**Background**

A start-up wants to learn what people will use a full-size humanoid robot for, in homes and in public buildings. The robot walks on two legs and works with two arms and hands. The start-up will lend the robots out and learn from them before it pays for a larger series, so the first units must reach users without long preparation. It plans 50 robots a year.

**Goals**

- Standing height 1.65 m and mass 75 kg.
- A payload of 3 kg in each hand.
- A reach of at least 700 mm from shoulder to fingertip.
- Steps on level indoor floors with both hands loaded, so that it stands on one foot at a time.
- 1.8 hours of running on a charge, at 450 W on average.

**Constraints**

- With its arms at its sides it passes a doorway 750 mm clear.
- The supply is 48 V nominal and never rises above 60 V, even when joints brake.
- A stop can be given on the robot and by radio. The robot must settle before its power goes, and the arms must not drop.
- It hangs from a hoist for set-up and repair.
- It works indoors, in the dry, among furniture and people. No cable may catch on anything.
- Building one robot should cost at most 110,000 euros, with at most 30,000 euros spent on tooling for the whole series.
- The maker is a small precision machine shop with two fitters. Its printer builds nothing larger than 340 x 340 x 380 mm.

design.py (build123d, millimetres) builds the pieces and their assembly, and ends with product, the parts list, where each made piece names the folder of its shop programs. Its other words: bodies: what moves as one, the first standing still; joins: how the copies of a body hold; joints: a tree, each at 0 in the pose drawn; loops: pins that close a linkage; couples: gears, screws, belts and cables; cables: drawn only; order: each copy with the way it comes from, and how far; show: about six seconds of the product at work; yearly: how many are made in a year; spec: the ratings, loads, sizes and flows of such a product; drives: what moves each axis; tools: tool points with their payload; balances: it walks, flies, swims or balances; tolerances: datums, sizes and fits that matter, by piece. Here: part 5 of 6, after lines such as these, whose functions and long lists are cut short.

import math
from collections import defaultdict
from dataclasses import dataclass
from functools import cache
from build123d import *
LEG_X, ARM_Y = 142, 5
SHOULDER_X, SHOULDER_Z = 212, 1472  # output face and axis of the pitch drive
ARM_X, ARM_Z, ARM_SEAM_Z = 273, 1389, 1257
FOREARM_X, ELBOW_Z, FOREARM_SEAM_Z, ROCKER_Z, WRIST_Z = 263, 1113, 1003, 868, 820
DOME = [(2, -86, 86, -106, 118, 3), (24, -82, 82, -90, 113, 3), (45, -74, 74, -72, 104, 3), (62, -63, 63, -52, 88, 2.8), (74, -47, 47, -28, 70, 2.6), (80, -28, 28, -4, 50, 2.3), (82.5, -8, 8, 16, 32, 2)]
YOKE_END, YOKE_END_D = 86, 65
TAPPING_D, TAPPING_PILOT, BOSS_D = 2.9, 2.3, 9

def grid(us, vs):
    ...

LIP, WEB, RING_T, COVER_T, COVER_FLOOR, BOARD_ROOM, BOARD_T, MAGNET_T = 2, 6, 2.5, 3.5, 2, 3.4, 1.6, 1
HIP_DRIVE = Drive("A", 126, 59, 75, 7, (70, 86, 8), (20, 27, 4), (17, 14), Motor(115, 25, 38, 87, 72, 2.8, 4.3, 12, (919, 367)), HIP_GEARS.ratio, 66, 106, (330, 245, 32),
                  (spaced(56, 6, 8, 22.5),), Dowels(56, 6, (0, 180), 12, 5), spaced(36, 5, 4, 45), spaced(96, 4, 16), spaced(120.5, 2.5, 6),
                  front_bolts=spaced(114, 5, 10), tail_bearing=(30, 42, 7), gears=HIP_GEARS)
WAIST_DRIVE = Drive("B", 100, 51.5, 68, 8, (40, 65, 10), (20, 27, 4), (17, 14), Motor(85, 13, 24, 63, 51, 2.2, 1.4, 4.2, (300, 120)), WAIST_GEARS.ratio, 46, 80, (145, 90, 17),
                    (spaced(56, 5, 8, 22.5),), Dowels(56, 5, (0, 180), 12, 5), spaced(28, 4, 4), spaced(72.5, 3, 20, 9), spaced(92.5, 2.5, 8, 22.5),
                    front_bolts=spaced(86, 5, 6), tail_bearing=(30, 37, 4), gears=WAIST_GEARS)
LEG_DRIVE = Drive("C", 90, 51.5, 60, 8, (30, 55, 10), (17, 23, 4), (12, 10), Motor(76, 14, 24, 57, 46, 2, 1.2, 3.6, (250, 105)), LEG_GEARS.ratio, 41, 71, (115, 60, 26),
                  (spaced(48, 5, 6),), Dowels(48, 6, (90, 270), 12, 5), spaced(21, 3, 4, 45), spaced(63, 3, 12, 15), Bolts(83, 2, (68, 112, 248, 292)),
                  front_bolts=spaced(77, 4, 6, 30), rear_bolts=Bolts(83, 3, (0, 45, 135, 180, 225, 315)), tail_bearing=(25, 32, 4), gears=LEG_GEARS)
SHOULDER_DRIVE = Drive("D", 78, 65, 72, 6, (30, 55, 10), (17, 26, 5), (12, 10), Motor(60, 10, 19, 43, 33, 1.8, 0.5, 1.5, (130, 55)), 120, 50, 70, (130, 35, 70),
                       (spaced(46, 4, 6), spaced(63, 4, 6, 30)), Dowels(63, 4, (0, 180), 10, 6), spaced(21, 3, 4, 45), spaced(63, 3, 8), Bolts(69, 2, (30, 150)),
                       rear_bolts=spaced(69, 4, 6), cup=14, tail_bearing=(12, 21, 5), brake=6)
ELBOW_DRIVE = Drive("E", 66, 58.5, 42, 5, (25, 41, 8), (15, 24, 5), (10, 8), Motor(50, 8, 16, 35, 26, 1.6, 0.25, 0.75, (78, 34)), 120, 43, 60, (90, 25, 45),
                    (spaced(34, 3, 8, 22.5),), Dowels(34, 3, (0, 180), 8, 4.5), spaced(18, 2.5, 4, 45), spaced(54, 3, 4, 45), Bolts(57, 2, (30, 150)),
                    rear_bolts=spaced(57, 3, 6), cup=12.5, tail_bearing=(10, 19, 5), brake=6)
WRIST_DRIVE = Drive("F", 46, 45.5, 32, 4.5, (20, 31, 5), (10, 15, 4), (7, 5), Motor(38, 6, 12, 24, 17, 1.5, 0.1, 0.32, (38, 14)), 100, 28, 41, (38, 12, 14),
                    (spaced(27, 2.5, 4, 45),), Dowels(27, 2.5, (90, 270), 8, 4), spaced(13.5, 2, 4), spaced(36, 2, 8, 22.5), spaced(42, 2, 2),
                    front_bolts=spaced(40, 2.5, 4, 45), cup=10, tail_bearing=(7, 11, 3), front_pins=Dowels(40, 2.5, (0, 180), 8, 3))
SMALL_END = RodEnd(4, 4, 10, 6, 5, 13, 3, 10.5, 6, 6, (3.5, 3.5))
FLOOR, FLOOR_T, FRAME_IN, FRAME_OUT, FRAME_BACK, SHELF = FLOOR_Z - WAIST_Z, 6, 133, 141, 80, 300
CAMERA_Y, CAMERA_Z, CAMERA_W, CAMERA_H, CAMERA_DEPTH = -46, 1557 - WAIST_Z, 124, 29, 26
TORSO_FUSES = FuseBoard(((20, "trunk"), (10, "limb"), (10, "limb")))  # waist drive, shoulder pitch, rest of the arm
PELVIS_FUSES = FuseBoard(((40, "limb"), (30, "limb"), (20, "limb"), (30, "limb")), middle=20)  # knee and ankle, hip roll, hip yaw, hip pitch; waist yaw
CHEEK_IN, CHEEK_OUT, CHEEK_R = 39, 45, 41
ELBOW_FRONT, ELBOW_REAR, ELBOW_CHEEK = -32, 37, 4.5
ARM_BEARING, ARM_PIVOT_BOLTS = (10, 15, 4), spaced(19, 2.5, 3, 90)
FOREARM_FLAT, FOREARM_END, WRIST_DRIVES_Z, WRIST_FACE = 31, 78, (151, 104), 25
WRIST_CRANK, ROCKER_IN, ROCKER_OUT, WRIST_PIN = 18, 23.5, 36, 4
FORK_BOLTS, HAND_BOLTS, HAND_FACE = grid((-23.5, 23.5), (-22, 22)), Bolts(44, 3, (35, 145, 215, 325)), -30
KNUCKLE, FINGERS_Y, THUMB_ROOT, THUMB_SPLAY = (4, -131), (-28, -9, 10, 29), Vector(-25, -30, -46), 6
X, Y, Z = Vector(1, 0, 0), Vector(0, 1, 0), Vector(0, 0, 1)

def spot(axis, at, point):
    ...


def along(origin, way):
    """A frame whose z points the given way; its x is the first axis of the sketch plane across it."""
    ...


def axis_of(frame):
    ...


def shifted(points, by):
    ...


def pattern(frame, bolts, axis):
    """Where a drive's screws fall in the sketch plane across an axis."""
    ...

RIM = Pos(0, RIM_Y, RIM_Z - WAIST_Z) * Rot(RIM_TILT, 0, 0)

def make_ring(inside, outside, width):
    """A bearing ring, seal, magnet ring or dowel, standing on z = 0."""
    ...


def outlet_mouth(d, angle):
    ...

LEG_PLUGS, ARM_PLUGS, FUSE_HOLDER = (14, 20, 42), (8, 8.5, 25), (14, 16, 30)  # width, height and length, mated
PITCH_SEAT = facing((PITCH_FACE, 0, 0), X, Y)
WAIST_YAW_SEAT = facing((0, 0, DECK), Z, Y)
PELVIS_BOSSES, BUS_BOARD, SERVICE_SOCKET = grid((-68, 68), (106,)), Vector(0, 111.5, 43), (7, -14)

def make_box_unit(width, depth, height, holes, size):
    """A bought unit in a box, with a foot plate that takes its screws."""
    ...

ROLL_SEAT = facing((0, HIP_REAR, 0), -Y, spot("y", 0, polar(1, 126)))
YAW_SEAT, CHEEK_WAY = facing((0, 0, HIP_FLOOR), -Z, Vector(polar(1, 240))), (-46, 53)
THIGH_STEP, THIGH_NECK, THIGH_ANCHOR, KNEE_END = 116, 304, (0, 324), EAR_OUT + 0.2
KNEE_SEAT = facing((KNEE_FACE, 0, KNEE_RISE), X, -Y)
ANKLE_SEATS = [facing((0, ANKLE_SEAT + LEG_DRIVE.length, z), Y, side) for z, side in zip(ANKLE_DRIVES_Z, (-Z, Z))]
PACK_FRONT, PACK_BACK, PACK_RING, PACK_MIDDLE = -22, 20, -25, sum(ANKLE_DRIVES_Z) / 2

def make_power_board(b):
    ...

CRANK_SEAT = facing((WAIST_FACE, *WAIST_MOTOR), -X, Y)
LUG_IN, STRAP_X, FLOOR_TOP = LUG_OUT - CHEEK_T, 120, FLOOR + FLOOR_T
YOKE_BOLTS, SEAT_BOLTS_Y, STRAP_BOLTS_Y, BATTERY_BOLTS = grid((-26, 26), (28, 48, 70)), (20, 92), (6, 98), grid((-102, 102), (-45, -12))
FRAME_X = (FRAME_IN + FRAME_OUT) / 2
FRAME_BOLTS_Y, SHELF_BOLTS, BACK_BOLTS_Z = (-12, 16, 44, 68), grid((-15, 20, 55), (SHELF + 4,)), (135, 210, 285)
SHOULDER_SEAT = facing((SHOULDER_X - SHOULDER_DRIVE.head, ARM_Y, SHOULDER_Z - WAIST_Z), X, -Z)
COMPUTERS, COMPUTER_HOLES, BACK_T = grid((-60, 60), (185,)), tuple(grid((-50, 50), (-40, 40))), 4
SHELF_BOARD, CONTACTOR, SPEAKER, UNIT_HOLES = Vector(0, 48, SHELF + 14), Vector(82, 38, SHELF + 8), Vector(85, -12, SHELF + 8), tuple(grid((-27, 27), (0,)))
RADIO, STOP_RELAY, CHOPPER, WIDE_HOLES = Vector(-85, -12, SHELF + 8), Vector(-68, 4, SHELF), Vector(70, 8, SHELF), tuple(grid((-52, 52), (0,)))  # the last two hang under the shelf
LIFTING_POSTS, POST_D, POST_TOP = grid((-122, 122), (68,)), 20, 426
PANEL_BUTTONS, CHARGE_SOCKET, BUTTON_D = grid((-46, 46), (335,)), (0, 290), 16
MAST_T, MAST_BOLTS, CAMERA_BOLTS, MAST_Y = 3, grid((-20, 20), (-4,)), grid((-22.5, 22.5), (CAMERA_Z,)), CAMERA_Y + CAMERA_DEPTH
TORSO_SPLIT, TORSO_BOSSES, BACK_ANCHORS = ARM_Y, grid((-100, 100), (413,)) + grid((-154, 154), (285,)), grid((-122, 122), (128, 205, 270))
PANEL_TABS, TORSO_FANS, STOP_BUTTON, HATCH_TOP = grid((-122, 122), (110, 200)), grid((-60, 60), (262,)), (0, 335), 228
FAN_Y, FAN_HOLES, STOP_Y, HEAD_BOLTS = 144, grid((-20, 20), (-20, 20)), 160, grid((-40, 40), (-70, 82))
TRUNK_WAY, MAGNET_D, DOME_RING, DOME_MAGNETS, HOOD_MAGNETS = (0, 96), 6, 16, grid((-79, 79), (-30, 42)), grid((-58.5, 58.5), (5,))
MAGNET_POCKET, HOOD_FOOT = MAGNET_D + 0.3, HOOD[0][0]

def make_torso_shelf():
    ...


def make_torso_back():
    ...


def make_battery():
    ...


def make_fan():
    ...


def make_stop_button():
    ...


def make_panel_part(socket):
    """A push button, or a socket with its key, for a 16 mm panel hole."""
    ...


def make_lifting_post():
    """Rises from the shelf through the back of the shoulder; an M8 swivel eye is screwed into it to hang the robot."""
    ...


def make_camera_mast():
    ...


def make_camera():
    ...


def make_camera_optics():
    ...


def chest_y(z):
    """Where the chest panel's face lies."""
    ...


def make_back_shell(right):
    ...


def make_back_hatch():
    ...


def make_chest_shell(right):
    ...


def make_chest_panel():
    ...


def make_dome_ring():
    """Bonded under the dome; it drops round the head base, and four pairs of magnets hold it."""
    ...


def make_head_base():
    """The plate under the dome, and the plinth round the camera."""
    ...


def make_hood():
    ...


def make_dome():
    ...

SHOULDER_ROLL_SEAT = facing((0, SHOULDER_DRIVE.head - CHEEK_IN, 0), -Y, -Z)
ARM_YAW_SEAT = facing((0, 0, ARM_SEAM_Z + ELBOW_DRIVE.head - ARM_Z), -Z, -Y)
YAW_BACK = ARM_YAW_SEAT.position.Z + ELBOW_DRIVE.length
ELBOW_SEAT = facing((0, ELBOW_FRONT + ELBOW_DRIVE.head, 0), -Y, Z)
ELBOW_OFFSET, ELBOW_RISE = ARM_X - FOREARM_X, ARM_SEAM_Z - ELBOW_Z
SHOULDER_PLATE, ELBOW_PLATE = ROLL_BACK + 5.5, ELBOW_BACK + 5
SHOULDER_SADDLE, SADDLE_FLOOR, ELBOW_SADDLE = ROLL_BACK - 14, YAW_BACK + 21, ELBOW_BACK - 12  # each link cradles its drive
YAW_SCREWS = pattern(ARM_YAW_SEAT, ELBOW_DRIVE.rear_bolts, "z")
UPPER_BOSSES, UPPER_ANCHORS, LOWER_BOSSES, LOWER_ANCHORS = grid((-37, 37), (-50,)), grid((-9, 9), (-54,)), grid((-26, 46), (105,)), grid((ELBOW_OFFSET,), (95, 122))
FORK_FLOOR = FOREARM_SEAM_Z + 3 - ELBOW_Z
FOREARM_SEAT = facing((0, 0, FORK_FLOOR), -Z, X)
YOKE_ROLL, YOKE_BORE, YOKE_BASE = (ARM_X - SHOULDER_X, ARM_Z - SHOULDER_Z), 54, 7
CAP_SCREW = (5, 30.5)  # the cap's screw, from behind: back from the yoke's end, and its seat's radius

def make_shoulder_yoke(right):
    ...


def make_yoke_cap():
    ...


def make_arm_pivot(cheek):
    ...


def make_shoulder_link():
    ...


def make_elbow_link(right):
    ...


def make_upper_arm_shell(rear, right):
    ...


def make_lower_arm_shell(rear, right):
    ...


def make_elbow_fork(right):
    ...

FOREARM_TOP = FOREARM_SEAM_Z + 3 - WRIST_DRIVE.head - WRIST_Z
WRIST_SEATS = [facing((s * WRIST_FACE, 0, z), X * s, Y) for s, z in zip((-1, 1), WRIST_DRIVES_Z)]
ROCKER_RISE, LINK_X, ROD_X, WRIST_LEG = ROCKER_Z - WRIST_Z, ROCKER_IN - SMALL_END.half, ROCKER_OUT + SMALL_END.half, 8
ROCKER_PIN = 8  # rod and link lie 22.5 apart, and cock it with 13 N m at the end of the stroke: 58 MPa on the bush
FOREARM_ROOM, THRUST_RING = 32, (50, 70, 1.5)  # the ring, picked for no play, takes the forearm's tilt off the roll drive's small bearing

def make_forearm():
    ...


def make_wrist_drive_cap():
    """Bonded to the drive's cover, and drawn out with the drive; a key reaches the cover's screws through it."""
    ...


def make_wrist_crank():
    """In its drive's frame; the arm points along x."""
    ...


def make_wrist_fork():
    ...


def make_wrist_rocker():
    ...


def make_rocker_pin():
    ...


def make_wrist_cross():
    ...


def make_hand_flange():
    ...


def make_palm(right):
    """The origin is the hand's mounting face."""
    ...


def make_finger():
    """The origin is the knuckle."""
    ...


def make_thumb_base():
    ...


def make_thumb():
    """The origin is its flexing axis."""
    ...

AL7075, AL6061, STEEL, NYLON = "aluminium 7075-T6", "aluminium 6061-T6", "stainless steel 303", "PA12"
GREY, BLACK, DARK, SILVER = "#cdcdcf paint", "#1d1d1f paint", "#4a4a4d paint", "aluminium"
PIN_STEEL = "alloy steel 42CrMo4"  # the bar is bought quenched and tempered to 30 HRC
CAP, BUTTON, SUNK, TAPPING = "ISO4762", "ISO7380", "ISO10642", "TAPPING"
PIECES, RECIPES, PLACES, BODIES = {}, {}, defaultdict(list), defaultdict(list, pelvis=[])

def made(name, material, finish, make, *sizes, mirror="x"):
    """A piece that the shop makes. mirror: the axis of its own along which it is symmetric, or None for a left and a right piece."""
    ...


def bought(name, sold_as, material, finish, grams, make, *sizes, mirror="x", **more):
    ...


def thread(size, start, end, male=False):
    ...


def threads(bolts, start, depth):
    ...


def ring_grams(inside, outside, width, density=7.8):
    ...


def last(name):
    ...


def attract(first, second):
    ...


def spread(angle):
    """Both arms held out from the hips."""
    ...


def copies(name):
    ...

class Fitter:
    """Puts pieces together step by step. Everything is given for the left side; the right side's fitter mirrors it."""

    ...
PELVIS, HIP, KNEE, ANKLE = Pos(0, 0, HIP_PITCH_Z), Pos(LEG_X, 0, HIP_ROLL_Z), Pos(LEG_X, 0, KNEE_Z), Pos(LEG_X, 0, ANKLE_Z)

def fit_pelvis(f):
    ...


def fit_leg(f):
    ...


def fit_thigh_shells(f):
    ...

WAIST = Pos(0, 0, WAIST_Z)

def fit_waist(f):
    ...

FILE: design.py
def fit_torso(f):
    for g in (Fitter("left"), Fitter("right")):
        g.hinge("shoulder pitch", "torso", "shoulder yoke", (WAIST * SHOULDER_SEAT).position, X, (-170, 60))
        g.driven("shoulder pitch", g.module(SHOULDER_DRIVE, WAIST * SHOULDER_SEAT, "shoulder pitch", "torso", "shoulder yoke", X), 42, 80, 4, brake=True)
        g.screws(CAP, 4, 18, WAIST, pattern(SHOULDER_SEAT, SHOULDER_DRIVE.rear_bolts, "x"), "torso", "x", FRAME_IN, -1)
    bench = f.aside()
    bench.fit(made("Torso shelf", AL6061, SILVER, make_torso_shelf), WAIST, "torso")
    for name, sold_as, grams, box, where in (("Stop relay", "two-channel safety relay, 48 V, monitored start, contacts that open at once and after 2 s", 180, (94, 70, 23), STOP_RELAY),
                                             ("Brake chopper", "shunt regulator with resistor, 57 V, 30 A, 2 kJ a stop", 150, (94, 41, 35), CHOPPER)):
        at = WAIST * along(where, -Z)
        bench.fit(bought(name, sold_as, "aluminium", "blackened steel", grams, make_box_unit, *box, WIDE_HOLES, 4), at, "torso", -Z)
        bench.screws(CAP, 4, 10, at, WIDE_HOLES, "torso", at=2)
    f.bring("shelf", bench, -Y, 130)
    for s in (1, -1):
        f.screws(CAP, 4, 16, WAIST, SHELF_BOLTS, "torso", "x", s * FRAME_OUT, s)
    f.fit(made("Torso back", AL6061, SILVER, make_torso_back), WAIST, "torso", Y)
    f.screws(BUTTON, 4, 12, WAIST, grid((-FRAME_X, FRAME_X), BACK_BOLTS_Z), "torso", "y", FRAME_BACK + BACK_T)
    for (x, z), job in zip(COMPUTERS, ("Motion", "Vision")):
        at = WAIST * along((x, FRAME_BACK + BACK_T, z), Y)
        f.fit(bought(f"{job} computer", f"box computer for {job.lower()}, 20 to 60 V in, 40 W, {'six CAN FD ports, digital lines, ' * (job == 'Motion')}USB, Ethernet, radio, 12 V fan output", "aluminium", "blackened steel", 420, make_box_unit, 90, 100, 36, COMPUTER_HOLES, 3), at, "torso", Y)
        f.screws(CAP, 3, 6, at, COMPUTER_HOLES, "torso", at=2)
    at = WAIST * Pos(SHELF_BOARD)
    f.step([f.place(bought("Board spacer", "nylon spacer 3.2 x 6 x 6", "PA6", "white plastic", 0.15, make_ring, 3.2, 6, 6), at * Pos(*hole, -6), "torso") for hole in TORSO_FUSES.holes], Z)
    f.fit(made("Power board", "FR4", "green", make_power_board, TORSO_FUSES), at, "torso", Z)
    f.screws(CAP, 3, 14, at, TORSO_FUSES.holes, "torso", at=BOARD_T)
    for name, sold_as, grams, height, where in (("Contactor", "two-pole DC contactor 60 V 100 A with precharge, 48 V coil", 190, 46, CONTACTOR), ("Speaker", "boxed USB speaker with microphones, 5 V 3 W", 45, 22, SPEAKER),
                                                ("Radio stop receiver", "wireless emergency stop receiver, 48 V 1 W, two break contacts", 50, 22, RADIO)):
        f.fit(bought(name, sold_as, "PBT-GF30", "black plastic", grams, make_box_unit, 44, 38, height, UNIT_HOLES, 4), WAIST * Pos(where), "torso", Z)
        f.screws(CAP, 4, 10, WAIST * Pos(where), UNIT_HOLES, "torso", at=2)


def fit_battery(f):
    """The pack is charged in place. For service it slides out through the chest, whose panel is pulled off by the lower edge, against four pairs of magnets of about 10 N."""
    inserts = [thread(5, (*hole, FLOOR_TOP), (*hole, FLOOR_TOP + 8)) for hole in BATTERY_BOLTS]
    f.fit(bought("Battery", "lithium-ion pack 13S 48 V 19 Ah, with protection board, thermistor, on/off input, charge port, 100 A fuse and a second output with a 5 A fuse", "cells in an ABS case", "#2a3f66 plastic", 6200, make_battery, threads=inserts), WAIST, "torso", -Y, 180)
    f.screws(CAP, 5, 12, WAIST, BATTERY_BOLTS, "torso", at=FLOOR, way=-1)
    door = f.aside()
    panel = door.fit(made("Chest panel", NYLON, "#2b2b2c paint", make_chest_panel), WAIST, "torso")
    attract(f.magnets(3, [WAIST * along((x, chest_y(z) + 25, z), -Y) for x, z in PANEL_TABS], [torso_shell(x, -1) for x, _ in PANEL_TABS]),
            door.magnets(3, [WAIST * along((x, chest_y(z) + 19, z), Y) for x, z in PANEL_TABS], [panel] * 4))
    f.bring("battery door", door, -Y, 200)


def torso_shell(x, y):
    return f"{'Back' if y > 0 else 'Chest'} shell {'left' if x > 0 else 'right'}-1"


def fit_halves(bench, piece):
    left = Fitter("left", bench.steps).fit(piece, WAIST, "torso")
    Fitter("right", bench.steps).fit(piece, WAIST, "torso", X, glue=left)


def fit_torso_shells(f):
    back = f.aside()
    fit_halves(back, made("Back shell", NYLON, GREY, make_back_shell, mirror=None))
    for x, z in TORSO_FANS:
        at = WAIST * along((x, FAN_Y, z), -Y)
        back.fit(bought("Fan", "axial fan 50 x 50 x 10, 12 V 1.5 W, 18 m3/h", "PBT-GF30", "black plastic", 20, make_fan), at, "torso", -Y, 160)
        back.screws(TAPPING, TAPPING_D, 16, at, FAN_HOLES, "torso", at=10)
    at, sold_as = WAIST * along(spot("y", STOP_Y, STOP_BUTTON), Y), "emergency stop button 22 mm, twist release, 2 NC, 60 V 2 A"
    neck = {"d": 22, "pitch": 1, "from": [0, 0, 0]}
    back.fit(bought("Stop button", sold_as, "PA6", "#c0281e plastic", 35, make_stop_button, threads=[{"male": True, **neck, "to": [0, 0, -36]}]), at, "torso", Y)
    back.fit(bought("Stop button nut", "ring nut M22 x 1", "PA6", "black plastic", 2, make_ring, 22, 30, 6, threads=[{"male": False, **neck, "to": [0, 0, 6]}]), at * Pos(0, 0, -9), "torso", -Y, 160)
    neck = {"d": BUTTON_D, "pitch": 1, "from": [0, 0, 0]}
    for name, sold_as, place in (("Power button", "latching push button 16 mm, 60 V 1 A", PANEL_BUTTONS[1]), ("Start button", "momentary push button 16 mm, 60 V 1 A", PANEL_BUTTONS[0]),
                                 ("Charge socket", "keyed two-pole panel socket 16 mm, 60 V 7 A", CHARGE_SOCKET)):
        at = WAIST * along(spot("y", STOP_Y, place), Y)
        back.fit(bought(name, sold_as, "nickel brass", "nickel", 15, make_panel_part, place is CHARGE_SOCKET, threads=[{"male": True, **neck, "to": [0, 0, -24]}]), at, "torso", Y)
        back.fit(bought("Panel nut", "ring nut M16 x 1", "nickel brass", "nickel", 3, make_ring, BUTTON_D, 20, 4, threads=[{"male": False, **neck, "to": [0, 0, 4]}]), at * Pos(0, 0, -7), "torso", -Y, 160)
    f.bring("back", back, Y, 200)
    f.step([f.place(made("Lifting post", AL7075, GREY, make_lifting_post), WAIST * Pos(*point, SHELF + 8), "torso") for point in LIFTING_POSTS], Z, 150)
    f.screws(CAP, 8, 25, WAIST, LIFTING_POSTS, "torso", at=SHELF, way=-1, room=100)
    f.fit(made("Back hatch", NYLON, GREY, make_back_hatch), WAIST, "torso", Y, 200)
    f.screws(BUTTON, 3, 8, WAIST, BACK_ANCHORS, "torso", "y", FRAME_BACK + BACK_T + 4)
    chest = f.aside()
    fit_halves(chest, made("Chest shell", NYLON, GREY, make_chest_shell, mirror=None))
    f.bring("chest", chest, -Y, 200)
    f.screws(TAPPING, TAPPING_D, 9.5, WAIST, TORSO_BOSSES, "torso", "y", TORSO_SPLIT + 3)
    fit_battery(f)
    base = f.fit(made("Head base", NYLON, "#707072 paint", make_head_base), WAIST, "torso", Z)
    f.screws(TAPPING, TAPPING_D, 9.5, WAIST * RIM, HEAD_BOLTS, "torso", at=DOME[0][0])
    sold_as, at = "stereo depth camera 124 x 29 x 26, USB, 5 V 3.5 W", WAIST * Pos(0, 0, CAMERA_Z)
    inserts = [thread(4, (x, MAST_Y, 0), (x, MAST_Y - 6, 0)) for x, _ in CAMERA_BOLTS]
    eye = f.aside()
    eye.fit(made("Camera mast", "aluminium 5052-H32", SILVER, make_camera_mast), WAIST, "torso")
    eye.step([f.place(bought("Camera", sold_as, "aluminium", SILVER, 105, make_camera, threads=inserts), at, "torso"), f.place(bought("Camera optics", sold_as, "glass", "black plastic", 11, make_camera_optics), at, "torso")], -Y)
    eye.screws(CAP, 4, 8, WAIST, CAMERA_BOLTS, "torso", "y", MAST_Y + MAST_T)
    f.bring("camera set", eye, Z, 200)
    f.screws(CAP, 4, 10, WAIST, MAST_BOLTS, "torso", at=SHELF + 11)
    bench, downward = f.aside(), Pos(0, 0, 2) * Rot(180, 0, 0)
    hood = bench.fit(made("Hood", NYLON, GREY, make_hood), Pos(), "torso")
    attract(f.magnets(2, [Pos(*point, HOOD_FOOT - 2) for point in HOOD_MAGNETS], [base] * 2), bench.magnets(2, [Pos(*point, HOOD_FOOT) * downward for point in HOOD_MAGNETS], [hood] * 2))
    f.bring("hood set", bench, Z)
    bench = f.aside()
    ring = bench.fit(made("Dome ring", NYLON, "#707072 paint", make_dome_ring), WAIST, "torso")
    attract(f.magnets(2, [WAIST * RIM * Pos(*point, -2) for point in DOME_MAGNETS], [torso_shell(*point) for point in DOME_MAGNETS]),
            bench.magnets(2, [WAIST * RIM * Pos(*point) * downward for point in DOME_MAGNETS], [ring] * 4))
    bench.fit(made("Dome", "acrylic", "clear", make_dome), WAIST * RIM * Pos(0, 0, 0.08), "torso", axis_of(RIM), glue=ring)
    f.bring("dome set", bench, axis_of(RIM))


SHOULDER, ARM, ELBOW, WRIST = Pos(SHOULDER_X, ARM_Y, SHOULDER_Z), Pos(ARM_X, ARM_Y, ARM_Z), Pos(FOREARM_X, ARM_Y, ELBOW_Z), Pos(FOREARM_X, ARM_Y, WRIST_Z)
CAST = "aluminium A356"


def fit_arm_shells(f, name, make, frame, body, anchors, face, bosses):
    f.fit(made(f"{name} rear", NYLON, GREY, make, True, mirror=None), frame, body, Y)
    f.screws(BUTTON, 3, 8, frame, anchors, body, "y", face + 3)
    f.fit(made(f"{name} front", NYLON, GREY, make, False, mirror=None), frame, body, -Y)
    f.screws(TAPPING, TAPPING_D, 9.5, frame, bosses, body, "y", 3)


def fit_arm_pivot(f, name, frame, face, plate, body, race):
    at = frame * along((0, face, 0), Y)
    f.fit(made(name, STEEL, "steel", make_arm_pivot, face - plate), at, body, Y, press=race)
    f.screws(BUTTON, ARM_PIVOT_BOLTS.size, 6, at, ARM_PIVOT_BOLTS.points, body, at=2)


def fit_arm(f):
    f.hinge("shoulder roll", "shoulder yoke", "shoulder link", ARM.position, -Y, (-10, 104), {f.named("shoulder pitch"): -45})  # beyond this the arm meets the yoke's cone
    f.hinge("arm yaw", "shoulder link", "upper arm", ARM.position, Z, (-30, 210), spread(20))
    f.hinge("elbow", "upper arm", "elbow fork", ELBOW.position, Y, (0, 125), {**spread(20), f.named("arm yaw"): 90})
    f.hinge("forearm roll", "elbow fork", "forearm", ELBOW.position, Z, (-105, 105), spread(20))
    f.fit(made("Shoulder yoke", CAST, BLACK, make_shoulder_yoke, mirror=None), SHOULDER, "shoulder yoke", X)
    f.screws(CAP, 4, 12, SHOULDER, SHOULDER_DRIVE.outputs[0].points, "shoulder yoke", "x", YOKE_BASE)
    f.fit(made("Yoke cap", NYLON, BLACK, make_yoke_cap, mirror="y"), SHOULDER * along((YOKE_END, 0, 0), X), "shoulder yoke", X)
    f.screws(TAPPING, TAPPING_D, 9.5, SHOULDER, [(YOKE_END - CAP_SCREW[0], 0)], "shoulder yoke", "y", CAP_SCREW[1])
    arm = f.aside()
    link = arm.fit(made("Shoulder link", AL7075, SILVER, make_shoulder_link), ARM, "shoulder link")
    f.driven("arm yaw", arm.module(ELBOW_DRIVE, ARM * ARM_YAW_SEAT, "arm yaw", "shoulder link", "upper arm", -Z), 21, 40, 5, brake=True)
    arm.screws(CAP, 3, 16, ARM, [p for p in YAW_SCREWS if p[1] < SHOULDER_SADDLE], "shoulder link", at=YAW_BACK + 7)
    arm.screws(CAP, 3, 30, ARM, [p for p in YAW_SCREWS if p[1] > SHOULDER_SADDLE], "shoulder link", at=SADDLE_FLOOR)
    for at in SHOULDER_PLUGS:
        arm.plugs(ARM_PLUGS, at, "shoulder link", link)
    f.driven("shoulder roll", arm.module(SHOULDER_DRIVE, ARM * SHOULDER_ROLL_SEAT, "shoulder roll", "shoulder link", "shoulder yoke", -Y), 42, 80, 4, brake=True)
    arm.screws(SUNK, 4, 16, ARM, pattern(SHOULDER_ROLL_SEAT, SHOULDER_DRIVE.rear_bolts, "y"), "shoulder link", "y", SHOULDER_PLATE)
    shoulder_race = arm.bearing(ARM_BEARING, ARM * along((0, SHOULDER_PLATE, 0), -Y), "shoulder link", "shoulder yoke", Y, link)[0]
    fit_arm_shells(arm, "Upper arm shell", make_upper_arm_shell, ARM, "shoulder link", UPPER_ANCHORS, SHOULDER_PLATE, UPPER_BOSSES)
    link = arm.fit(made("Elbow link", AL7075, GREY, make_elbow_link, mirror=None), ELBOW, "upper arm", -Z)
    arm.screws(CAP, 3, 10, ELBOW, shifted(ELBOW_DRIVE.outputs[0].points, (ELBOW_OFFSET, 0)), "upper arm", at=ELBOW_RISE - 6, way=-1)
    f.driven("elbow", arm.module(ELBOW_DRIVE, ELBOW * ELBOW_SEAT, "elbow", "upper arm", "elbow fork", -Y), 21, 40, 5, brake=True)
    arm.screws(SUNK, 3, 14, ELBOW, pattern(ELBOW_SEAT, ELBOW_DRIVE.rear_bolts, "y"), "upper arm", "y", ELBOW_PLATE)
    arm.plugs(ARM_PLUGS, ELBOW_PLUG, "upper arm", link)
    elbow_race = arm.bearing(ARM_BEARING, ELBOW * along((0, ELBOW_PLATE, 0), -Y), "upper arm", "elbow fork", Y, link)[0]
    fit_arm_shells(arm, "Lower arm shell", make_lower_arm_shell, ELBOW, "upper arm", LOWER_ANCHORS, ELBOW_PLATE, LOWER_BOSSES)
    f.bring("upper arm set", arm, -Z)
    fit_arm_pivot(f, "Shoulder pivot", ARM, CHEEK_OUT, SHOULDER_PLATE, "shoulder yoke", shoulder_race)
    f.dowels(SHOULDER_DRIVE.pins, ARM * SHOULDER_ROLL_SEAT * Pos(0, 0, SHOULDER_DRIVE.head), "shoulder yoke", last("Output flange D"))
    f.screws(BUTTON, 4, 10, ARM, SHOULDER_DRIVE.outputs[1].points, "shoulder yoke", "y", -CHEEK_OUT, -1)
    fore = f.aside()
    fore.fit(made("Elbow fork", CAST, GREY, make_elbow_fork, mirror=None), ELBOW, "elbow fork")
    f.driven("forearm roll", fore.module(WRIST_DRIVE, ELBOW * FOREARM_SEAT, "forearm roll", "elbow fork", "forearm", Z, travel=160), 6, 20, 6)
    fore.screws(BUTTON, WRIST_DRIVE.front_bolts.size, 8, ELBOW * FOREARM_SEAT, WRIST_DRIVE.front_bolts.points, "elbow fork", at=3)
    fore.plugs(ARM_PLUGS, FOREARM_PLUG, "elbow fork", last("Drive cover F"))
    fit_wrist(fore)
    f.bring("forearm set", fore, -Z)
    fit_arm_pivot(f, "Elbow pivot", ELBOW, ELBOW_REAR + ELBOW_CHEEK, ELBOW_PLATE, "elbow fork", elbow_race)
    f.dowels(ELBOW_DRIVE.pins, ELBOW * ELBOW_SEAT * Pos(0, 0, ELBOW_DRIVE.head), "elbow fork", last("Output flange E"))
    f.screws(CAP, 3, 8, ELBOW, ELBOW_DRIVE.outputs[0].points, "elbow fork", "y", ELBOW_FRONT - ELBOW_CHEEK, -1)

def fit_wrist(f):
    d, origin = WRIST_DRIVE, WRIST.position
    f.hinge("wrist pitch", "forearm", "wrist cross", origin, X, (-55, 55))
    f.hinge("wrist deviation", "wrist cross", "hand", origin, Y, (-30, 30), spread(20))
    bench = f.aside()
    forearm = bench.fit(made("Forearm", AL6061, GREY, make_forearm, mirror="y"), WRIST, "forearm")
    ring = bought("Thrust ring", "steel-backed PTFE thrust washer {} x {} x {}".format(*THRUST_RING), "steel, PTFE-lined", GREY, ring_grams(*THRUST_RING), make_ring, *THRUST_RING)
    bench.fit(ring, WRIST * Pos(0, 0, FOREARM_TOP), "forearm", Z, glue=forearm)
    f.bring("forearm tube", bench, -Z)
    f.screws(BUTTON, 2.5, 8, WRIST, d.outputs[0].points, "forearm", at=FOREARM_TOP - 4, way=-1)
    words = ("inner", "outer")
    for at, s, word, (joint, other) in zip(WRIST_SEATS, (-1, 1), words, (("wrist pitch", "wrist deviation"), ("wrist deviation", "wrist pitch"))):
        at, crank, clock = WRIST * at, f"{word} wrist crank", -90
        f.hinge(crank, "forearm", crank, at.position, X)
        f.driven(joint, f.module(d, at, crank, "forearm", crank, X * -s, clock), 10, 12, 4, other)
        f.screws(CAP, d.front_bolts.size, 8, at, d.front_bolts.points, "forearm", at=FOREARM_FLAT - WRIST_FACE - 3)
        f.fit(made("Wrist drive cap", NYLON, GREY, make_wrist_drive_cap), at * Pos(0, 0, -d.length) * Rot(180, 0, 0), "forearm", X * -s, 16, glue=f"Drive cover F-{len(PLACES['Drive cover F'])}")
        f.fit(made("Wrist crank", PIN_STEEL, "nickel", make_wrist_crank, mirror="y"), at * Rot(0, 0, clock), crank, X * s)
        f.screws(BUTTON, 2.5, 10, at, d.outputs[0].points, crank, at=ROCKER_OUT - WRIST_FACE)
    for at in WRIST_PLUGS:
        f.plugs(ARM_PLUGS, at, "forearm", forearm, -Z)
    fork = f.fit(made("Wrist fork", AL7075, SILVER, make_wrist_fork), WRIST, "forearm", -Z)
    f.screws(BUTTON, 3, 10, WRIST, FORK_BOLTS, "forearm", at=FOREARM_END - 4, way=-1)
    for s in (1, -1):
        f.bush((WRIST_PIN, 9, 4), WRIST * along((s * WRIST_LEG, 0, 0), X * -s), "forearm", fork)
    cross = f.fit(made("Wrist cross", PIN_STEEL, "nickel", make_wrist_cross), WRIST, "wrist cross", -Z)
    f.dowel(WRIST_PIN, 24, WRIST * along((-12, 0, 0), X), "wrist cross", X, cross)
    hand = f.aside()
    fit_hand(hand)
    flange = hand.fit(made("Hand flange", AL7075, GREY, make_hand_flange), WRIST, "hand", Z)
    hand.screws(CAP, 3, 12, WRIST, HAND_BOLTS.points, "hand", at=-23)
    for way in (Y, -Y):
        hand.bush((WRIST_PIN - 1, 8, 4), WRIST * along(way * 10, -way), "hand", flange)
    f.bring("hand set", hand, -Z)
    for way in (Y, -Y):
        f.dowel(WRIST_PIN - 1, 12, WRIST * along(way * 2.5, way), "wrist cross", way, cross)
    for s, word, z in zip((-1, 1), words, WRIST_DRIVES_Z):
        rocker, hub = f"{word} wrist rocker", origin + Z * ROCKER_RISE
        f.hinge(rocker, "forearm", rocker, hub + X * s * (ROCKER_IN + 4), X)
        bench = f.aside()
        lever = bench.fit(made("Wrist rocker", AL7075, SILVER, make_wrist_rocker), Pos(hub + X * s * (ROCKER_IN + ROCKER_OUT) / 2), rocker)
        bench.bush((ROCKER_PIN, 13, 12), along(hub + X * s * ROCKER_IN, X * -s), rocker, lever)
        f.bring(f"{rocker} set", bench, X * s)
        f.fit(made("Rocker pin", PIN_STEEL, "nickel", make_rocker_pin), along(hub + X * s * (ROCKER_OUT + 0.1), X * s), "forearm", X * s, press=fork)
        tip = hub + Y * WRIST_CRANK
        f.push_rod(f"{word} wrist link", "Wrist link", SMALL_END, (rocker, tip + X * s * LINK_X, X * -s), ("hand", origin + Vector(s * LINK_X, WRIST_CRANK, 0), X * s))
        f.push_rod(f"{word} wrist rod", f"Wrist rod {'short' if s > 0 else 'long'}", SMALL_END, (f"{word} wrist crank", origin + Vector(s * ROD_X, WRIST_CRANK, z), X * s), (rocker, tip + X * s * ROD_X, X * s))


HAND = WRIST * Pos(0, 0, HAND_FACE)


def fit_hand(f):
    sold_as = "five-finger robot hand, six lead screw actuators, 24 to 60 V, CAN"
    palm = f.place(bought("Palm", sold_as, "aluminium", BLACK, 430, make_palm, mirror=None, threads=threads(HAND_BOLTS, 0, -6)), HAND, "hand")
    parts = [palm]
    for word, y in zip(("index", "middle", "ring", "little"), FINGERS_Y):
        at, name = HAND * Pos(KNUCKLE[0], y, KNUCKLE[1]), f"{word} finger"
        parts.append(f.place(bought("Finger", sold_as, "aluminium", BLACK, 25, make_finger, mirror="y"), at, name))
        f.hinge(name, "hand", name, at.position, Y, (-10, 55), spread(20))
        f.driven(name, [palm, parts[-1]], 0.6, 1, 4)
    root = HAND * Pos(THUMB_ROOT)
    parts.append(f.place(bought("Thumb base", sold_as, "aluminium", BLACK, 4, make_thumb_base, mirror="y"), root, "thumb base"))
    f.hinge("thumb swing", "hand", "thumb base", root.position, Z, (-60, 0), spread(20))
    f.driven("thumb swing", [palm, parts[-1]], 0.6, 1, 2)
    knuckle = root * Pos(0, 0, -13) * Rot(0, THUMB_SPLAY, 0) * Rot(-16, 0, 0)
    parts.append(f.place(bought("Thumb", sold_as, "aluminium", BLACK, 45, make_thumb), knuckle, "thumb"))
    f.hinge("thumb", "thumb base", "thumb", knuckle.position, knuckle.x_axis.direction, (0, 30))
    f.driven("thumb", parts[-2:], 0.9, 1.5, 2)
    f.step(parts)


# ================================================================ harness
def lying(origin, up, toward):
    """The frame of a connector on a face; toward: the end that the drive's lead enters."""
    return Plane(origin, toward, up).location


KNEE_PLUG, ANKLE_FUSE = (KNEE * lying((x, y, THIGH_STEP), -Z, -Y) for x, y in ((-33, -18), (-2, -12)))
ANKLE_PLUGS = [ANKLE * lying((x, PACK_FRONT, 336), -Y, -Z) for x in (-8, 8)]
SHOULDER_PLUGS = [ARM * lying((x, -7, YAW_BACK + 7), Z, Y) for x in (-20, 20)]  # shoulder roll, arm yaw
ELBOW_PLUG = ELBOW * lying((4, ELBOW_SADDLE, 68), -Y, -Z)
FOREARM_PLUG = ELBOW * lying((13, 0, FORK_FLOOR + WRIST_DRIVE.length), Z, -Y)
WRIST_PLUGS = [WRIST * lying((0, s * FOREARM_ROOM, 104), Y * -s, Z * -s) for s in (-1, 1)]  # inner drive, outer drive
TORSO_BOARD, PELVIS_BOARD = WAIST * Pos(SHELF_BOARD), PELVIS * along(BUS_BOARD, -Y)
CORES = {0.5: 1.3, 1.5: 2.1, 2.5: 2.6, 4: 3.2, 10: 5.5}  # diameter over the insulation, by mm2
ARM_CABLE, RIBBON, DATA_CABLE, LEAD = 3.5, 1.6, 3.5, 2.5  # round and flat, both 2 x 0.75 mm2 with a CAN pair; three or four pairs; four cores of 0.14 mm2


def grommets(d, frame):
    """Where a drive's leads leave its housing."""
    return [(frame * outlet_mouth(d, angle) * Pos(0, 0, 0.7)).position for angle in d.outlet_turns]


def end_of(at, sizes, end):
    """Where the wires enter a connector: 1 is the drive's plug, -1 the harness's socket."""
    return (at * Pos(end * sizes[2] / 2, 0, sizes[1] / 2 - 0.75)).position


def pin(board, place):
    return (board * Pos(*place, BOARD_T)).position


def lay_trunk(f):
    torso_studs, pelvis_studs = ([pin(board, stud) for stud in b.studs] for board, b in ((TORSO_BOARD, TORSO_FUSES), (PELVIS_BOARD, PELVIS_FUSES)))
    torso_signals, pelvis_signals = ([pin(board, plug) for plug in b.signals] for board, b in ((TORSO_BOARD, TORSO_FUSES), (PELVIS_BOARD, PELVIS_FUSES)))
    # both poles from the battery to the contactor, and on to the power board
    f.cable(CORES[10], "torso", (9, 44, 1363), (13, 50, 1380), (62, 112, 1378), (73, 110, 1444), (72, 57, 1440))
    f.cable(CORES[10], "torso", (16, 38, 1363), (20, 42, 1380), (88, 108, 1378), (92, 108, 1440), (92, 57, 1440))
    f.cable(CORES[10], "torso", (72, 42, 1459), (68, 44, 1485), (18, 76, 1478), torso_studs[0])
    f.cable(CORES[10], "torso", (92, 48, 1459), (88, 53, 1480), (34, 80, 1470), torso_studs[1])
    # both poles and three CAN pairs down the back and through the waist yaw drive to the pelvis board
    f.cable(CORES[10], "torso", torso_studs[0], (4, 109, 1437), (-4, 99, 1340), (-3, 93, 1128), (-29, 25, 1146), "waist pedestal", (-31, 21, 1086), (-7, -6, 1053),
            (-3, 0, 1010), "pelvis", (-3, 2, 925), (-3, 61, 930), (14, 88, 962), pelvis_studs[0])
    f.cable(CORES[10], "torso", torso_studs[1], (21, 109, 1436), (3, 98, 1340), (4, 94, 1128), (29, 25, 1146), "waist pedestal", (29, 25, 1085), (3, 1, 1050),
            (3, 1, 1010), "pelvis", (3, 1, 925), (3, 58, 930), (28, 85, 962), pelvis_studs[1])
    f.cable(DATA_CABLE, "torso", (-22, 104, 1340), (-22, 103, 1355), (0, 110, 1355), (0, 99, 1230), (0, 99, 1115), (-32, 56, 1112), "waist pedestal", (-34, 40, 1085), (-12, 5, 1060), (0, -4, 1050),
            (0, -4, 1010), "pelvis", (0, -4, 917), (1, 68, 918), (-20, 96, 885), pelvis_signals[0])
    # brake chopper
    f.cable(CORES[1.5], "torso", (30, 28.5, 1398), (28, 70, 1403), (18, 94, 1403), (17, 93, 1426), torso_studs[0])
    f.cable(CORES[1.5], "torso", (42, 28.5, 1398), (42, 70, 1403), (38, 94, 1403), (36, 93, 1426), torso_studs[1])
    # waist yaw drive, inertial unit, service socket
    f.loom(CORES[1.5], "pelvis", grommets(WAIST_DRIVE, PELVIS * WAIST_YAW_SEAT), (-2, 70, 957), (-24, 85, 965), pin(PELVIS_BOARD, PELVIS_FUSES.top_outlet))
    f.cable(LEAD, "pelvis", pelvis_signals[1], (-14, 85, 880), (-4, 60, 858), (-4, -30, 858), (-4, -58, 893), (-4, -71, 893))
    f.cable(LEAD, "pelvis", pelvis_signals[2], (-2, 85, 878), (3, 55, 850), (3, -14, 830), (7, -14, 796.5))
    # stop button, start button and radio stop to the stop relay; from there to the contactor's coil and the motion computer
    f.pair(X, "torso", (0, 124, 1440), (-2, 113, 1440), (-62, 70, 1440), (-62, 56, 1394), (-62, 39, 1394))
    f.pair(X, "torso", (-46, 136, 1440), (-48, 120, 1440), (-70, 72, 1436), (-70, 56, 1394), (-70, 39, 1394))
    f.cable(DATA_CABLE, "torso", (-85, 7, 1420), (-85, 54, 1420), (-85, 54, 1394), (-85, 39, 1394))
    f.pair(Z, "torso", (-30, -31, 1394), (-30, -40, 1394), (20, -40, 1400), (48, -38, 1424), (53, 26, 1432), (60, 28, 1432))
    f.cable(LEAD, "torso", (-100, 39, 1390), (-98, 70, 1375), (-98, 100, 1372), (-98, 100, 1340))
    # the battery's second output to both computers and the stop relay; power button and charge socket
    f.cable(ARM_CABLE, "torso", (18, 46, 1363), (24, 60, 1370), (40, 100, 1364), (40, 100, 1340))
    f.cable(ARM_CABLE, "torso", (-4, 46, 1363), (-8, 52, 1374), (-50, 100, 1368), (-50, 100, 1340))
    f.pair(Z, "torso", (-4, 37, 1364), (-8, 46, 1390), (-28, 50, 1392), (-28, 39, 1392))
    f.pair(X, "torso", (46, 136, 1440), (44, 122, 1438), (-25, 112, 1382), (-24, 75, 1382), (0, 44, 1384), (1, 40, 1363))
    f.pair(X, "torso", (0, 136, 1395), (-4, 124, 1393), (-30, 104, 1376), (-20, 70, 1376), (1, 48, 1376), (2, 46, 1363))
    # Ethernet between the computers; three CAN pairs to the power board
    f.cable(DATA_CABLE, "torso", (-30, 116, 1340), (-30, 118, 1362), (30, 118, 1362), (30, 116, 1340))
    f.cable(DATA_CABLE, "torso", torso_signals[0], (-34, 16, 1458), (-85, 100, 1450), (-85, 100, 1340))
    # each computer's fan
    for s in (1, -1):
        f.pair(X, "torso", (s * 66, 108, 1340), (s * 66, 108, 1360), (s * 71, 124, 1406), (s * 71, 139, 1406), (s * 71, 139, 1392))
    # camera and speaker, USB
    f.cable(DATA_CABLE, "torso", (38, -20, 1557), (38, 0, 1557), (38, 15, 1500), (100, 90, 1470), (98, 112, 1430), (98, 112, 1340))
    f.cable(LEAD, "torso", (70, -5, 1435), (68, -3, 1462), (55, 31, 1464), (57, 99, 1435), (78, 114, 1360), (78, 114, 1340))


def lay_leg(f):
    knee, roll, yaw, pitch = (pin(PELVIS_BOARD, PELVIS_FUSES.outlet(row)) for row in range(4))
    # hip pitch; hip roll and hip yaw through the pitch drive
    f.loom(CORES[2.5], "pelvis", grommets(HIP_DRIVE, PELVIS * PITCH_SEAT), (22, 78, 884), (34, 92, 900), pitch)
    f.loom(CORES[2.5], "hip bracket", grommets(HIP_DRIVE, HIP * ROLL_SEAT), (97, 109, 930), (95, 76, 921), (96, 41, 920), (91, 11, 912), (89, 5, 885), "pelvis", (60, 1, 885), (5, 2, 884),
           (5, 39, 907), (7, 63, 906), (24, 77, 910), roll)
    f.loom(CORES[1.5], "hip block", grommets(LEG_DRIVE, HIP * YAW_SEAT), (116, -46, 890), (114, -36, 922), "hip bracket", (91, -14, 918), (90, -4, 885), "pelvis", (60, -3, 885), (4, -3, 885),
           (4, -6, 908), (6, 30, 914), (6, 59, 921), (34, 82, 917), yaw)
    # through the pitch and yaw drives to the knee's socket; the knee drive's own lead
    f.loom(CORES[4], "pelvis", knee, (33, 77, 946), (3, 74, 895), (4, 50, 880), (4, 0, 879), (60, 1, 879), "hip bracket", (92, 0, 879), (92, -1, 925), "hip block", (141, 0, 926), (142, -1, 860), "thigh",
           (142, 0, 779), (116, 3, 773), (112, -35, 754), (120, -76, 715), (120, -76, 650), (123, -55, 565), (125, 20, 556), (109, 20, 575), end_of(KNEE_PLUG, LEG_PLUGS, -1))
    f.loom(CORES[4], "thigh", grommets(HIP_DRIVE, KNEE * KNEE_SEAT), (102, -82, 672), (108, -58, 578), end_of(KNEE_PLUG, LEG_PLUGS, 1))
    # on through the ankle's fuse and round the knee, which takes up 50 mm of the loop as it bends
    f.loom(CORES[1.5], "thigh", end_of(KNEE_PLUG, LEG_PLUGS, -1), (116, 13, 578), (139, 14, 577), end_of(ANKLE_FUSE, FUSE_HOLDER, -1))
    f.loom(CORES[1.5], "thigh", end_of(ANKLE_FUSE, FUSE_HOLDER, 1), (138, -60, 574), (112, -56, 545), (111, 12, 544), (111, 12, 520), (112, -21, 498), "shin", (114, -23, 462), (131, -32, 432),
           end_of(ANKLE_PLUGS[0], LEG_PLUGS, -1))
    f.loom(CORES[1.5], "shin", end_of(ANKLE_PLUGS[0], LEG_PLUGS, -1), (142, -34, 422), end_of(ANKLE_PLUGS[1], LEG_PLUGS, -1))
    f.loom(CORES[1.5], "shin", grommets(LEG_DRIVE, ANKLE * ANKLE_SEATS[0]), (141, -20, 269), (138, -42, 272), (134, -42, 350), end_of(ANKLE_PLUGS[0], LEG_PLUGS, 1))
    f.loom(CORES[1.5], "shin", grommets(LEG_DRIVE, ANKLE * ANKLE_SEATS[1]), (143, -20, 266), (147, -46, 266), (150, -42, 350), end_of(ANKLE_PLUGS[1], LEG_PLUGS, 1))


def lay_arm(f):
    waist, shoulder, chain = (pin(TORSO_BOARD, TORSO_FUSES.outlet(row)) for row in range(3))
    places = [*SHOULDER_PLUGS, ELBOW_PLUG, FOREARM_PLUG, *WRIST_PLUGS]
    plugs, (roll, yaw, elbow, forearm, inner, outer) = ([end_of(at, ARM_PLUGS, end) for at in places] for end in (1, -1))
    # this side's waist drive and shoulder pitch
    f.loom(CORES[1.5], "torso", grommets(WAIST_DRIVE, WAIST * CRANK_SEAT), (125, 120, 1166), (112, 116, 1222), (110, 102, 1260), (106, 98, 1426), (38, 66, 1448), waist)
    f.cable(RIBBON, "torso", *grommets(SHOULDER_DRIVE, WAIST * SHOULDER_SEAT), (148, 6, 1425), (118, 12, 1426), (56, 13, 1444), (38, 45, 1447), shoulder)
    # the chain: through the pitch drive and the yoke to the shoulder roll's socket, and the arm yaw's
    f.cable(ARM_CABLE, "torso", chain, (37, 28, 1452), (95, 2, 1471), (169, 7, 1474), "shoulder yoke", (227, 3, 1468), (261, 4, 1495), (289, 7, 1475), (273, 2, 1463),
            "shoulder link", (234, 7, 1404), (231, -16, 1385), (246, -26, 1342), roll)
    f.cable(RIBBON, "shoulder link", roll, (256, -24, 1334), (290, -24, 1334), yaw)
    # through the yaw drive to the elbow's socket
    f.cable(ARM_CABLE, "shoulder link", yaw, (284, -26, 1342), (273, 5, 1344), (273, 5, 1290), "upper arm", (273, 5, 1225), elbow)
    # round the elbow, which takes up 76 mm of the loop as it bends
    f.cable(ARM_CABLE, "upper arm", elbow, (261, 17, 1243), (299, 14, 1241), (300, 14, 1100), "elbow fork", (281, 18, 1078), (274, 27, 1063), forearm)
    # through the roll drive to the wrist drives' sockets, and on to the hand
    f.cable(ARM_CABLE, "elbow fork", forearm, (273, 38, 1073), (263, 4, 1077), (263, 5, 1023), "forearm", (263, 4, 998), (263, 32, 989), outer)
    f.cable(RIBBON, "forearm", outer, (269, 32, 945), (274, 31, 930), (270, 28, 900), (266, -20, 899), inner)
    f.cable(ARM_CABLE, "forearm", inner, (263, -18, 897), (263, -10, 870), (263, -26, 840), "hand", (263, -15, 812), HAND.position - Y * 20)
    # each drive's own lead to its plug
    f.cable(RIBBON, "shoulder link", *grommets(SHOULDER_DRIVE, ARM * SHOULDER_ROLL_SEAT), (270, 26, 1345), (255, 19, 1340), plugs[0])
    f.cable(RIBBON, "shoulder link", *grommets(ELBOW_DRIVE, ARM * ARM_YAW_SEAT), (273, -34, 1314), (276, -30, 1331), (283, 18, 1332), (293, 19, 1332), plugs[1])
    f.cable(RIBBON, "upper arm", *grommets(ELBOW_DRIVE, ELBOW * ELBOW_SEAT), (265, 22, 1157), plugs[2])
    f.cable(RIBBON, "elbow fork", *grommets(WRIST_DRIVE, ELBOW * FOREARM_SEAT), (290, 1, 1045), (281, -15, 1055), plugs[3])
    f.cable(RIBBON, "forearm", *grommets(WRIST_DRIVE, WRIST * WRIST_SEATS[0]), (274, 32, 977), (273, 16, 995), (272, -6, 995), (265, -23, 981), plugs[4])
    f.cable(RIBBON, "forearm", *grommets(WRIST_DRIVE, WRIST * WRIST_SEATS[1]), (252, 31, 919), (253, 31, 902), (263, 33, 902), plugs[5])


lay_trunk(Fitter())
for hand_side in ("left", "right"):
    lay_leg(Fitter(hand_side))
    lay_arm(Fitter(hand_side))


fit_pelvis(Fitter())
for hand_side in ("left", "right"):
    fit_leg(Fitter(hand_side))
    fit_thigh_shells(Fitter(hand_side))
fit_waist(Fitter())
fit_torso(Fitter())
fit_torso_shells(Fitter())
for hand_side in ("left", "right"):
    fit_arm(Fitter(hand_side))


def both_sides(pose):
    return {f"{side} {joint}": angle for side in ("left", "right") for joint, angle in pose.items()}


GRIP = {"index finger": 30, "middle finger": 35, "ring finger": 40, "little finger": 45, "thumb": 10}
STRIDE = {"hip pitch": -45, "hip yaw": 12, "hip roll": 4, "knee": 75, "ankle pitch": 15, "ankle roll": 6}


def stride(lifted, standing, lean):
    swing = {f"{lifted} shoulder pitch": 20, f"{standing} shoulder pitch": -30, "waist roll": lean}
    return {**swing, **{f"{lifted} {joint}": angle for joint, angle in STRIDE.items()}, **{f"{standing} {joint}": 0 for joint in STRIDE}}


SHOW = [
    {"move": both_sides({"shoulder roll": 14}), "seconds": 0.4},
    {"move": {"waist pitch": 22, **both_sides({"hip pitch": -45, "knee": 68, "ankle pitch": -23, "shoulder pitch": -55, "arm yaw": 90, "elbow": 25, "forearm roll": -90})}, "seconds": 1.2},
    {"move": both_sides({**GRIP, "wrist deviation": 15, "shoulder roll": 2}), "seconds": 0.5},
    {"move": {"waist pitch": 0, "waist yaw": 35, **both_sides({"hip pitch": 0, "knee": 0, "ankle pitch": 0, "shoulder pitch": -20, "elbow": 80, "wrist pitch": 20})}, "seconds": 1.2},
    {"move": both_sides({**dict.fromkeys(GRIP, 0), "wrist deviation": 0, "shoulder roll": 14}), "seconds": 0.4},
    {"move": {"waist yaw": 0, **stride("left", "right", -5)}, "seconds": 0.8},
    {"move": stride("right", "left", 5), "seconds": 0.8},
    {"move": {"waist roll": 0, **both_sides(dict.fromkeys((*STRIDE, "elbow"), 0))}, "seconds": 0.5},
]
SHOW.append({"move": {joint: 0 for scene in SHOW for joint in scene["move"] if "shoulder roll" not in joint}, "seconds": 0.6})
SHOW.append({"move": both_sides({"shoulder roll": 0}), "seconds": 0.4})

if __name__ == "__main__":
    assembly = Compound(children=[
        *copies("Pelvis deck"),  # Pelvis deck
        *copies("Drive housing B"),  # Drive housing B
        *copies("Crossed roller bearing 40x65x10 inner ring"),  # Crossed roller bearing 40x65x10 inner ring
        *copies("Crossed roller bearing 40x65x10 outer ring"),  # Crossed roller bearing 40x65x10 outer ring
        *copies("Output seal 48"),  # Output seal 48
        *copies("Output flange B"),  # Output flange B
        *copies("Cable tube B"),  # Cable tube B
        *copies("Rotor shaft B"),  # Rotor shaft B
        *copies("Rotor B"),  # Rotor B
        *copies("Output ring gear B"),  # Output ring gear B
        *copies("Ball bearing 20x27x4 inner ring"),  # Ball bearing 20x27x4 inner ring
        *copies("Ball bearing 20x27x4 outer ring"),  # Ball bearing 20x27x4 outer ring
        *copies("Sun shaft B"),  # Sun shaft B
        *copies("Planets B"),  # Planets B
        *copies("Ring gear case B"),  # Ring gear case B
        *copies("Ball bearing 30x37x4 inner ring"),  # Ball bearing 30x37x4 inner ring
        *copies("Ball bearing 30x37x4 outer ring"),  # Ball bearing 30x37x4 outer ring
        *copies("Button screw M3x8"),  # Button screw M3x8
        *copies("Stator B"),  # Stator B
        *copies("Cap screw M4x16"),  # Cap screw M4x16
        *copies("Dowel pin 4x16"),  # Dowel pin 4x16
        *copies("Dowel pin 5x12"),  # Dowel pin 5x12
        *copies("Grommet 17x8"),  # Grommet 17x8
        *copies("Rotor encoder ring 41x56"),  # Rotor encoder ring 41x56
        *copies("Output encoder ring 17x35"),  # Output encoder ring 17x35
        *copies("Grommet 5.5x3.5"),  # Grommet 5.5x3.5
        *copies("Drive cover B"),  # Drive cover B
        *copies("Gap pad"),  # Gap pad
        *copies("Driver board"),  # Driver board
        *copies("Cap screw M2x6"),  # Cap screw M2x6
        *copies("Button screw M2.5x8"),  # Button screw M2.5x8
        *copies("Countersunk screw M5x12"),  # Countersunk screw M5x12
        *copies("Pelvis side"),  # Pelvis side
        *copies("Drive housing A"),  # Drive housing A
        *copies("Crossed roller bearing 70x86x8 inner ring"),  # Crossed roller bearing 70x86x8 inner ring
        *copies("Crossed roller bearing 70x86x8 outer ring"),  # Crossed roller bearing 70x86x8 outer ring
        *copies("Output seal 75"),  # Output seal 75
        *copies("Output flange A"),  # Output flange A
        *copies("Cable tube A"),  # Cable tube A
        *copies("Rotor shaft A"),  # Rotor shaft A
        *copies("Rotor A"),  # Rotor A
        *copies("Output ring gear A"),  # Output ring gear A
        *copies("Sun shaft A"),  # Sun shaft A
        *copies("Planets A"),  # Planets A
        *copies("Ring gear case A"),  # Ring gear case A
        *copies("Ball bearing 30x42x7 inner ring"),  # Ball bearing 30x42x7 inner ring
        *copies("Ball bearing 30x42x7 outer ring"),  # Ball bearing 30x42x7 outer ring
        *copies("Button screw M4x8"),  # Button screw M4x8
        *copies("Stator A"),  # Stator A
        *copies("Cap screw M5x12"),  # Cap screw M5x12
        *copies("Dowel pin 5x16"),  # Dowel pin 5x16
        *copies("Dowel pin 6x12"),  # Dowel pin 6x12
        *copies("Grommet 17x7"),  # Grommet 17x7
        *copies("Drive cover A"),  # Drive cover A
        *copies("Cap screw M4x10"),  # Cap screw M4x10
        *copies("Pelvis rib"),  # Pelvis rib
        *copies("Inertial unit"),  # Inertial unit
        *copies("Cap screw M3x8"),  # Cap screw M3x8
        *copies("Pelvis cover front"),  # Pelvis cover front
        *copies("Service socket"),  # Service socket
        *copies("Service socket nut"),  # Service socket nut
        *copies("Pelvis cover rear"),  # Pelvis cover rear
        *copies("Pelvis board"),  # Pelvis board
        *copies("Tapping screw 2.9x9.5"),  # Tapping screw 2.9x9.5
        *copies("Hip cheek left"),  # Hip cheek left
        *copies("Dowel pin 4x12"),  # Dowel pin 4x12
        *copies("Grommet 16x12"),  # Grommet 16x12
        *copies("Hip block"),  # Hip block
        *copies("Cap screw M6x12"),  # Cap screw M6x12
        *copies("Hip bracket left"),  # Hip bracket left
        *copies("Ball bearing 20x32x7 inner ring"),  # Ball bearing 20x32x7 inner ring
        *copies("Ball bearing 20x32x7 outer ring"),  # Ball bearing 20x32x7 outer ring
        *copies("Pivot"),  # Pivot
        *copies("Button screw M3x20"),  # Button screw M3x20
        *copies("Pivot retainer"),  # Pivot retainer
        *copies("Cap screw M6x14"),  # Cap screw M6x14
        *copies("Drive housing C"),  # Drive housing C
        *copies("Crossed roller bearing 30x55x10 inner ring"),  # Crossed roller bearing 30x55x10 inner ring
        *copies("Crossed roller bearing 30x55x10 outer ring"),  # Crossed roller bearing 30x55x10 outer ring
        *copies("Output seal 38"),  # Output seal 38
        *copies("Output flange C"),  # Output flange C
        *copies("Cable tube C"),  # Cable tube C
        *copies("Rotor shaft C"),  # Rotor shaft C
        *copies("Rotor C"),  # Rotor C
        *copies("Output ring gear C"),  # Output ring gear C
        *copies("Ball bearing 17x23x4 inner ring"),  # Ball bearing 17x23x4 inner ring
        *copies("Ball bearing 17x23x4 outer ring"),  # Ball bearing 17x23x4 outer ring
        *copies("Sun shaft C"),  # Sun shaft C
        *copies("Planets C"),  # Planets C
        *copies("Ring gear case C"),  # Ring gear case C
        *copies("Ball bearing 25x32x4 inner ring"),  # Ball bearing 25x32x4 inner ring
        *copies("Ball bearing 25x32x4 outer ring"),  # Ball bearing 25x32x4 outer ring
        *copies("Stator C"),  # Stator C
        *copies("Cap screw M3x16"),  # Cap screw M3x16
        *copies("Dowel pin 3x12"),  # Dowel pin 3x12
        *copies("Grommet 12x8"),  # Grommet 12x8
        *copies("Output encoder ring 12x35"),  # Output encoder ring 12x35
        *copies("Drive cover C"),  # Drive cover C
        *copies("Button screw M3x10"),  # Button screw M3x10
        *copies("Countersunk screw M4x14"),  # Countersunk screw M4x14
        *copies("Yaw plate"),  # Yaw plate
        *copies("Yaw collar"),  # Yaw collar
        *copies("Crossed roller bearing 50x80x13 inner ring"),  # Crossed roller bearing 50x80x13 inner ring
        *copies("Crossed roller bearing 50x80x13 outer ring"),  # Crossed roller bearing 50x80x13 outer ring
        *copies("Button screw M3x30"),  # Button screw M3x30
        *copies("Thigh head"),  # Thigh head
        *copies("Cap screw M6x40"),  # Cap screw M6x40
        *copies("Thigh frame"),  # Thigh frame
        *copies("Knee crank"),  # Knee crank
        *copies("Leg plug and socket"),  # Leg plug and socket
        *copies("Ankle fuse"),  # Ankle fuse
        *copies("Flanged bush 20x8"),  # Flanged bush 20x8
        *copies("Knee spacer"),  # Knee spacer
        *copies("Shin frame"),  # Shin frame
        *copies("Flanged bush 12x9"),  # Flanged bush 12x9
        *copies("Ankle cross"),  # Ankle cross
        *copies("Dowel pin 12x70"),  # Dowel pin 12x70
        *copies("Foot"),  # Foot
        *copies("Toe sole"),  # Toe sole
        *copies("Heel sole"),  # Heel sole
        *copies("Ankle bracket"),  # Ankle bracket
        *copies("Flanged bush 10x8"),  # Flanged bush 10x8
        *copies("Cap screw M5x16"),  # Cap screw M5x16
        *copies("Dowel pin 10x20"),  # Dowel pin 10x20
        *copies("Heel post"),  # Heel post
        *copies("Ankle cap"),  # Ankle cap
        *copies("Button screw M3x14"),  # Button screw M3x14
        *copies("Ankle drive cap"),  # Ankle drive cap
        *copies("Button screw M2.5x10"),  # Button screw M2.5x10
        *copies("Ankle crank"),  # Ankle crank
        *copies("Ankle rod long"),  # Ankle rod long
        *copies("Rod end M8"),  # Rod end M8
        *copies("Rod end ball M8"),  # Rod end ball M8
        *copies("Button screw M8x30"),  # Button screw M8x30
        *copies("Ankle rod short"),  # Ankle rod short
        *copies("Dowel pin 6x24"),  # Dowel pin 6x24
        *copies("Knee cheek"),  # Knee cheek
        *copies("Knee link"),  # Knee link
        *copies("Flanged bush 16x5"),  # Flanged bush 16x5
        *copies("Crank pin"),  # Crank pin
        *copies("Thigh spacer"),  # Thigh spacer
        *copies("Thigh plate"),  # Thigh plate
        *copies("Countersunk screw M6x60"),  # Countersunk screw M6x60
        *copies("Knee shaft"),  # Knee shaft
        *copies("Knee washer"),  # Knee washer
        *copies("Countersunk screw M6x16"),  # Countersunk screw M6x16
        *copies("Knee cap"),  # Knee cap
        *copies("Cap screw M3x10"),  # Cap screw M3x10
        *copies("Shin fairing"),  # Shin fairing
        *copies("Ankle fairing"),  # Ankle fairing
        *copies("Dowel pin 5x24"),  # Dowel pin 5x24
        *copies("Cap screw M6x20"),  # Cap screw M6x20
        *copies("Countersunk screw M6x20"),  # Countersunk screw M6x20
        *copies("Thigh shell rear left"),  # Thigh shell rear left
        *copies("Thigh cover left"),  # Thigh cover left
        *copies("Thigh shell front left"),  # Thigh shell front left
        *copies("Hip cheek right"),  # Hip cheek right
        *copies("Hip bracket right"),  # Hip bracket right
        *copies("Thigh shell rear right"),  # Thigh shell rear right
        *copies("Thigh cover right"),  # Thigh cover right
        *copies("Thigh shell front right"),  # Thigh shell front right
        *copies("Waist pedestal"),  # Waist pedestal
        *copies("Cap screw M5x18"),  # Cap screw M5x18
        *copies("Waist cross"),  # Waist cross
        *copies("Waist spacer"),  # Waist spacer
        *copies("Waist shaft"),  # Waist shaft
        *copies("Blanking plug"),  # Blanking plug
        *copies("Waist cap"),  # Waist cap
        *copies("Torso yoke"),  # Torso yoke
        *copies("Waist stop"),  # Waist stop
        *copies("Torso floor"),  # Torso floor
        *copies("Grommet 16x6"),  # Grommet 16x6
        *copies("Torso side"),  # Torso side
        *copies("Anchor pin"),  # Anchor pin
        *copies("Waist seat"),  # Waist seat
        *copies("Waist crank"),  # Waist crank
        *copies("Cap screw M5x10"),  # Cap screw M5x10
        *copies("Waist strap"),  # Waist strap
        *copies("Waist drive lid"),  # Waist drive lid
        *copies("Waist link"),  # Waist link
        *copies("Spherical bearing race"),  # Spherical bearing race
        *copies("Spherical bearing ball"),  # Spherical bearing ball
        *copies("Button screw M8x25"),  # Button screw M8x25
        *copies("Drive nose D"),  # Drive nose D
        *copies("Output flange D"),  # Output flange D
        *copies("Cable tube D"),  # Cable tube D
        *copies("Rotor shaft D"),  # Rotor shaft D
        *copies("Rotor D"),  # Rotor D
        *copies("Drive housing D"),  # Drive housing D
        *copies("Ball bearing 17x26x5 inner ring"),  # Ball bearing 17x26x5 inner ring
        *copies("Ball bearing 17x26x5 outer ring"),  # Ball bearing 17x26x5 outer ring
        *copies("Brake magnet D"),  # Brake magnet D
        *copies("Brake disc D"),  # Brake disc D
        *copies("Stator D"),  # Stator D
        *copies("Wave generator D"),  # Wave generator D
        *copies("Flexspline D"),  # Flexspline D
        *copies("Circular spline D"),  # Circular spline D
        *copies("Cap screw M3x25"),  # Cap screw M3x25
        *copies("Dowel pin 4x10"),  # Dowel pin 4x10
        *copies("Grommet 12x6"),  # Grommet 12x6
        *copies("Ball bearing 12x21x5 inner ring"),  # Ball bearing 12x21x5 inner ring
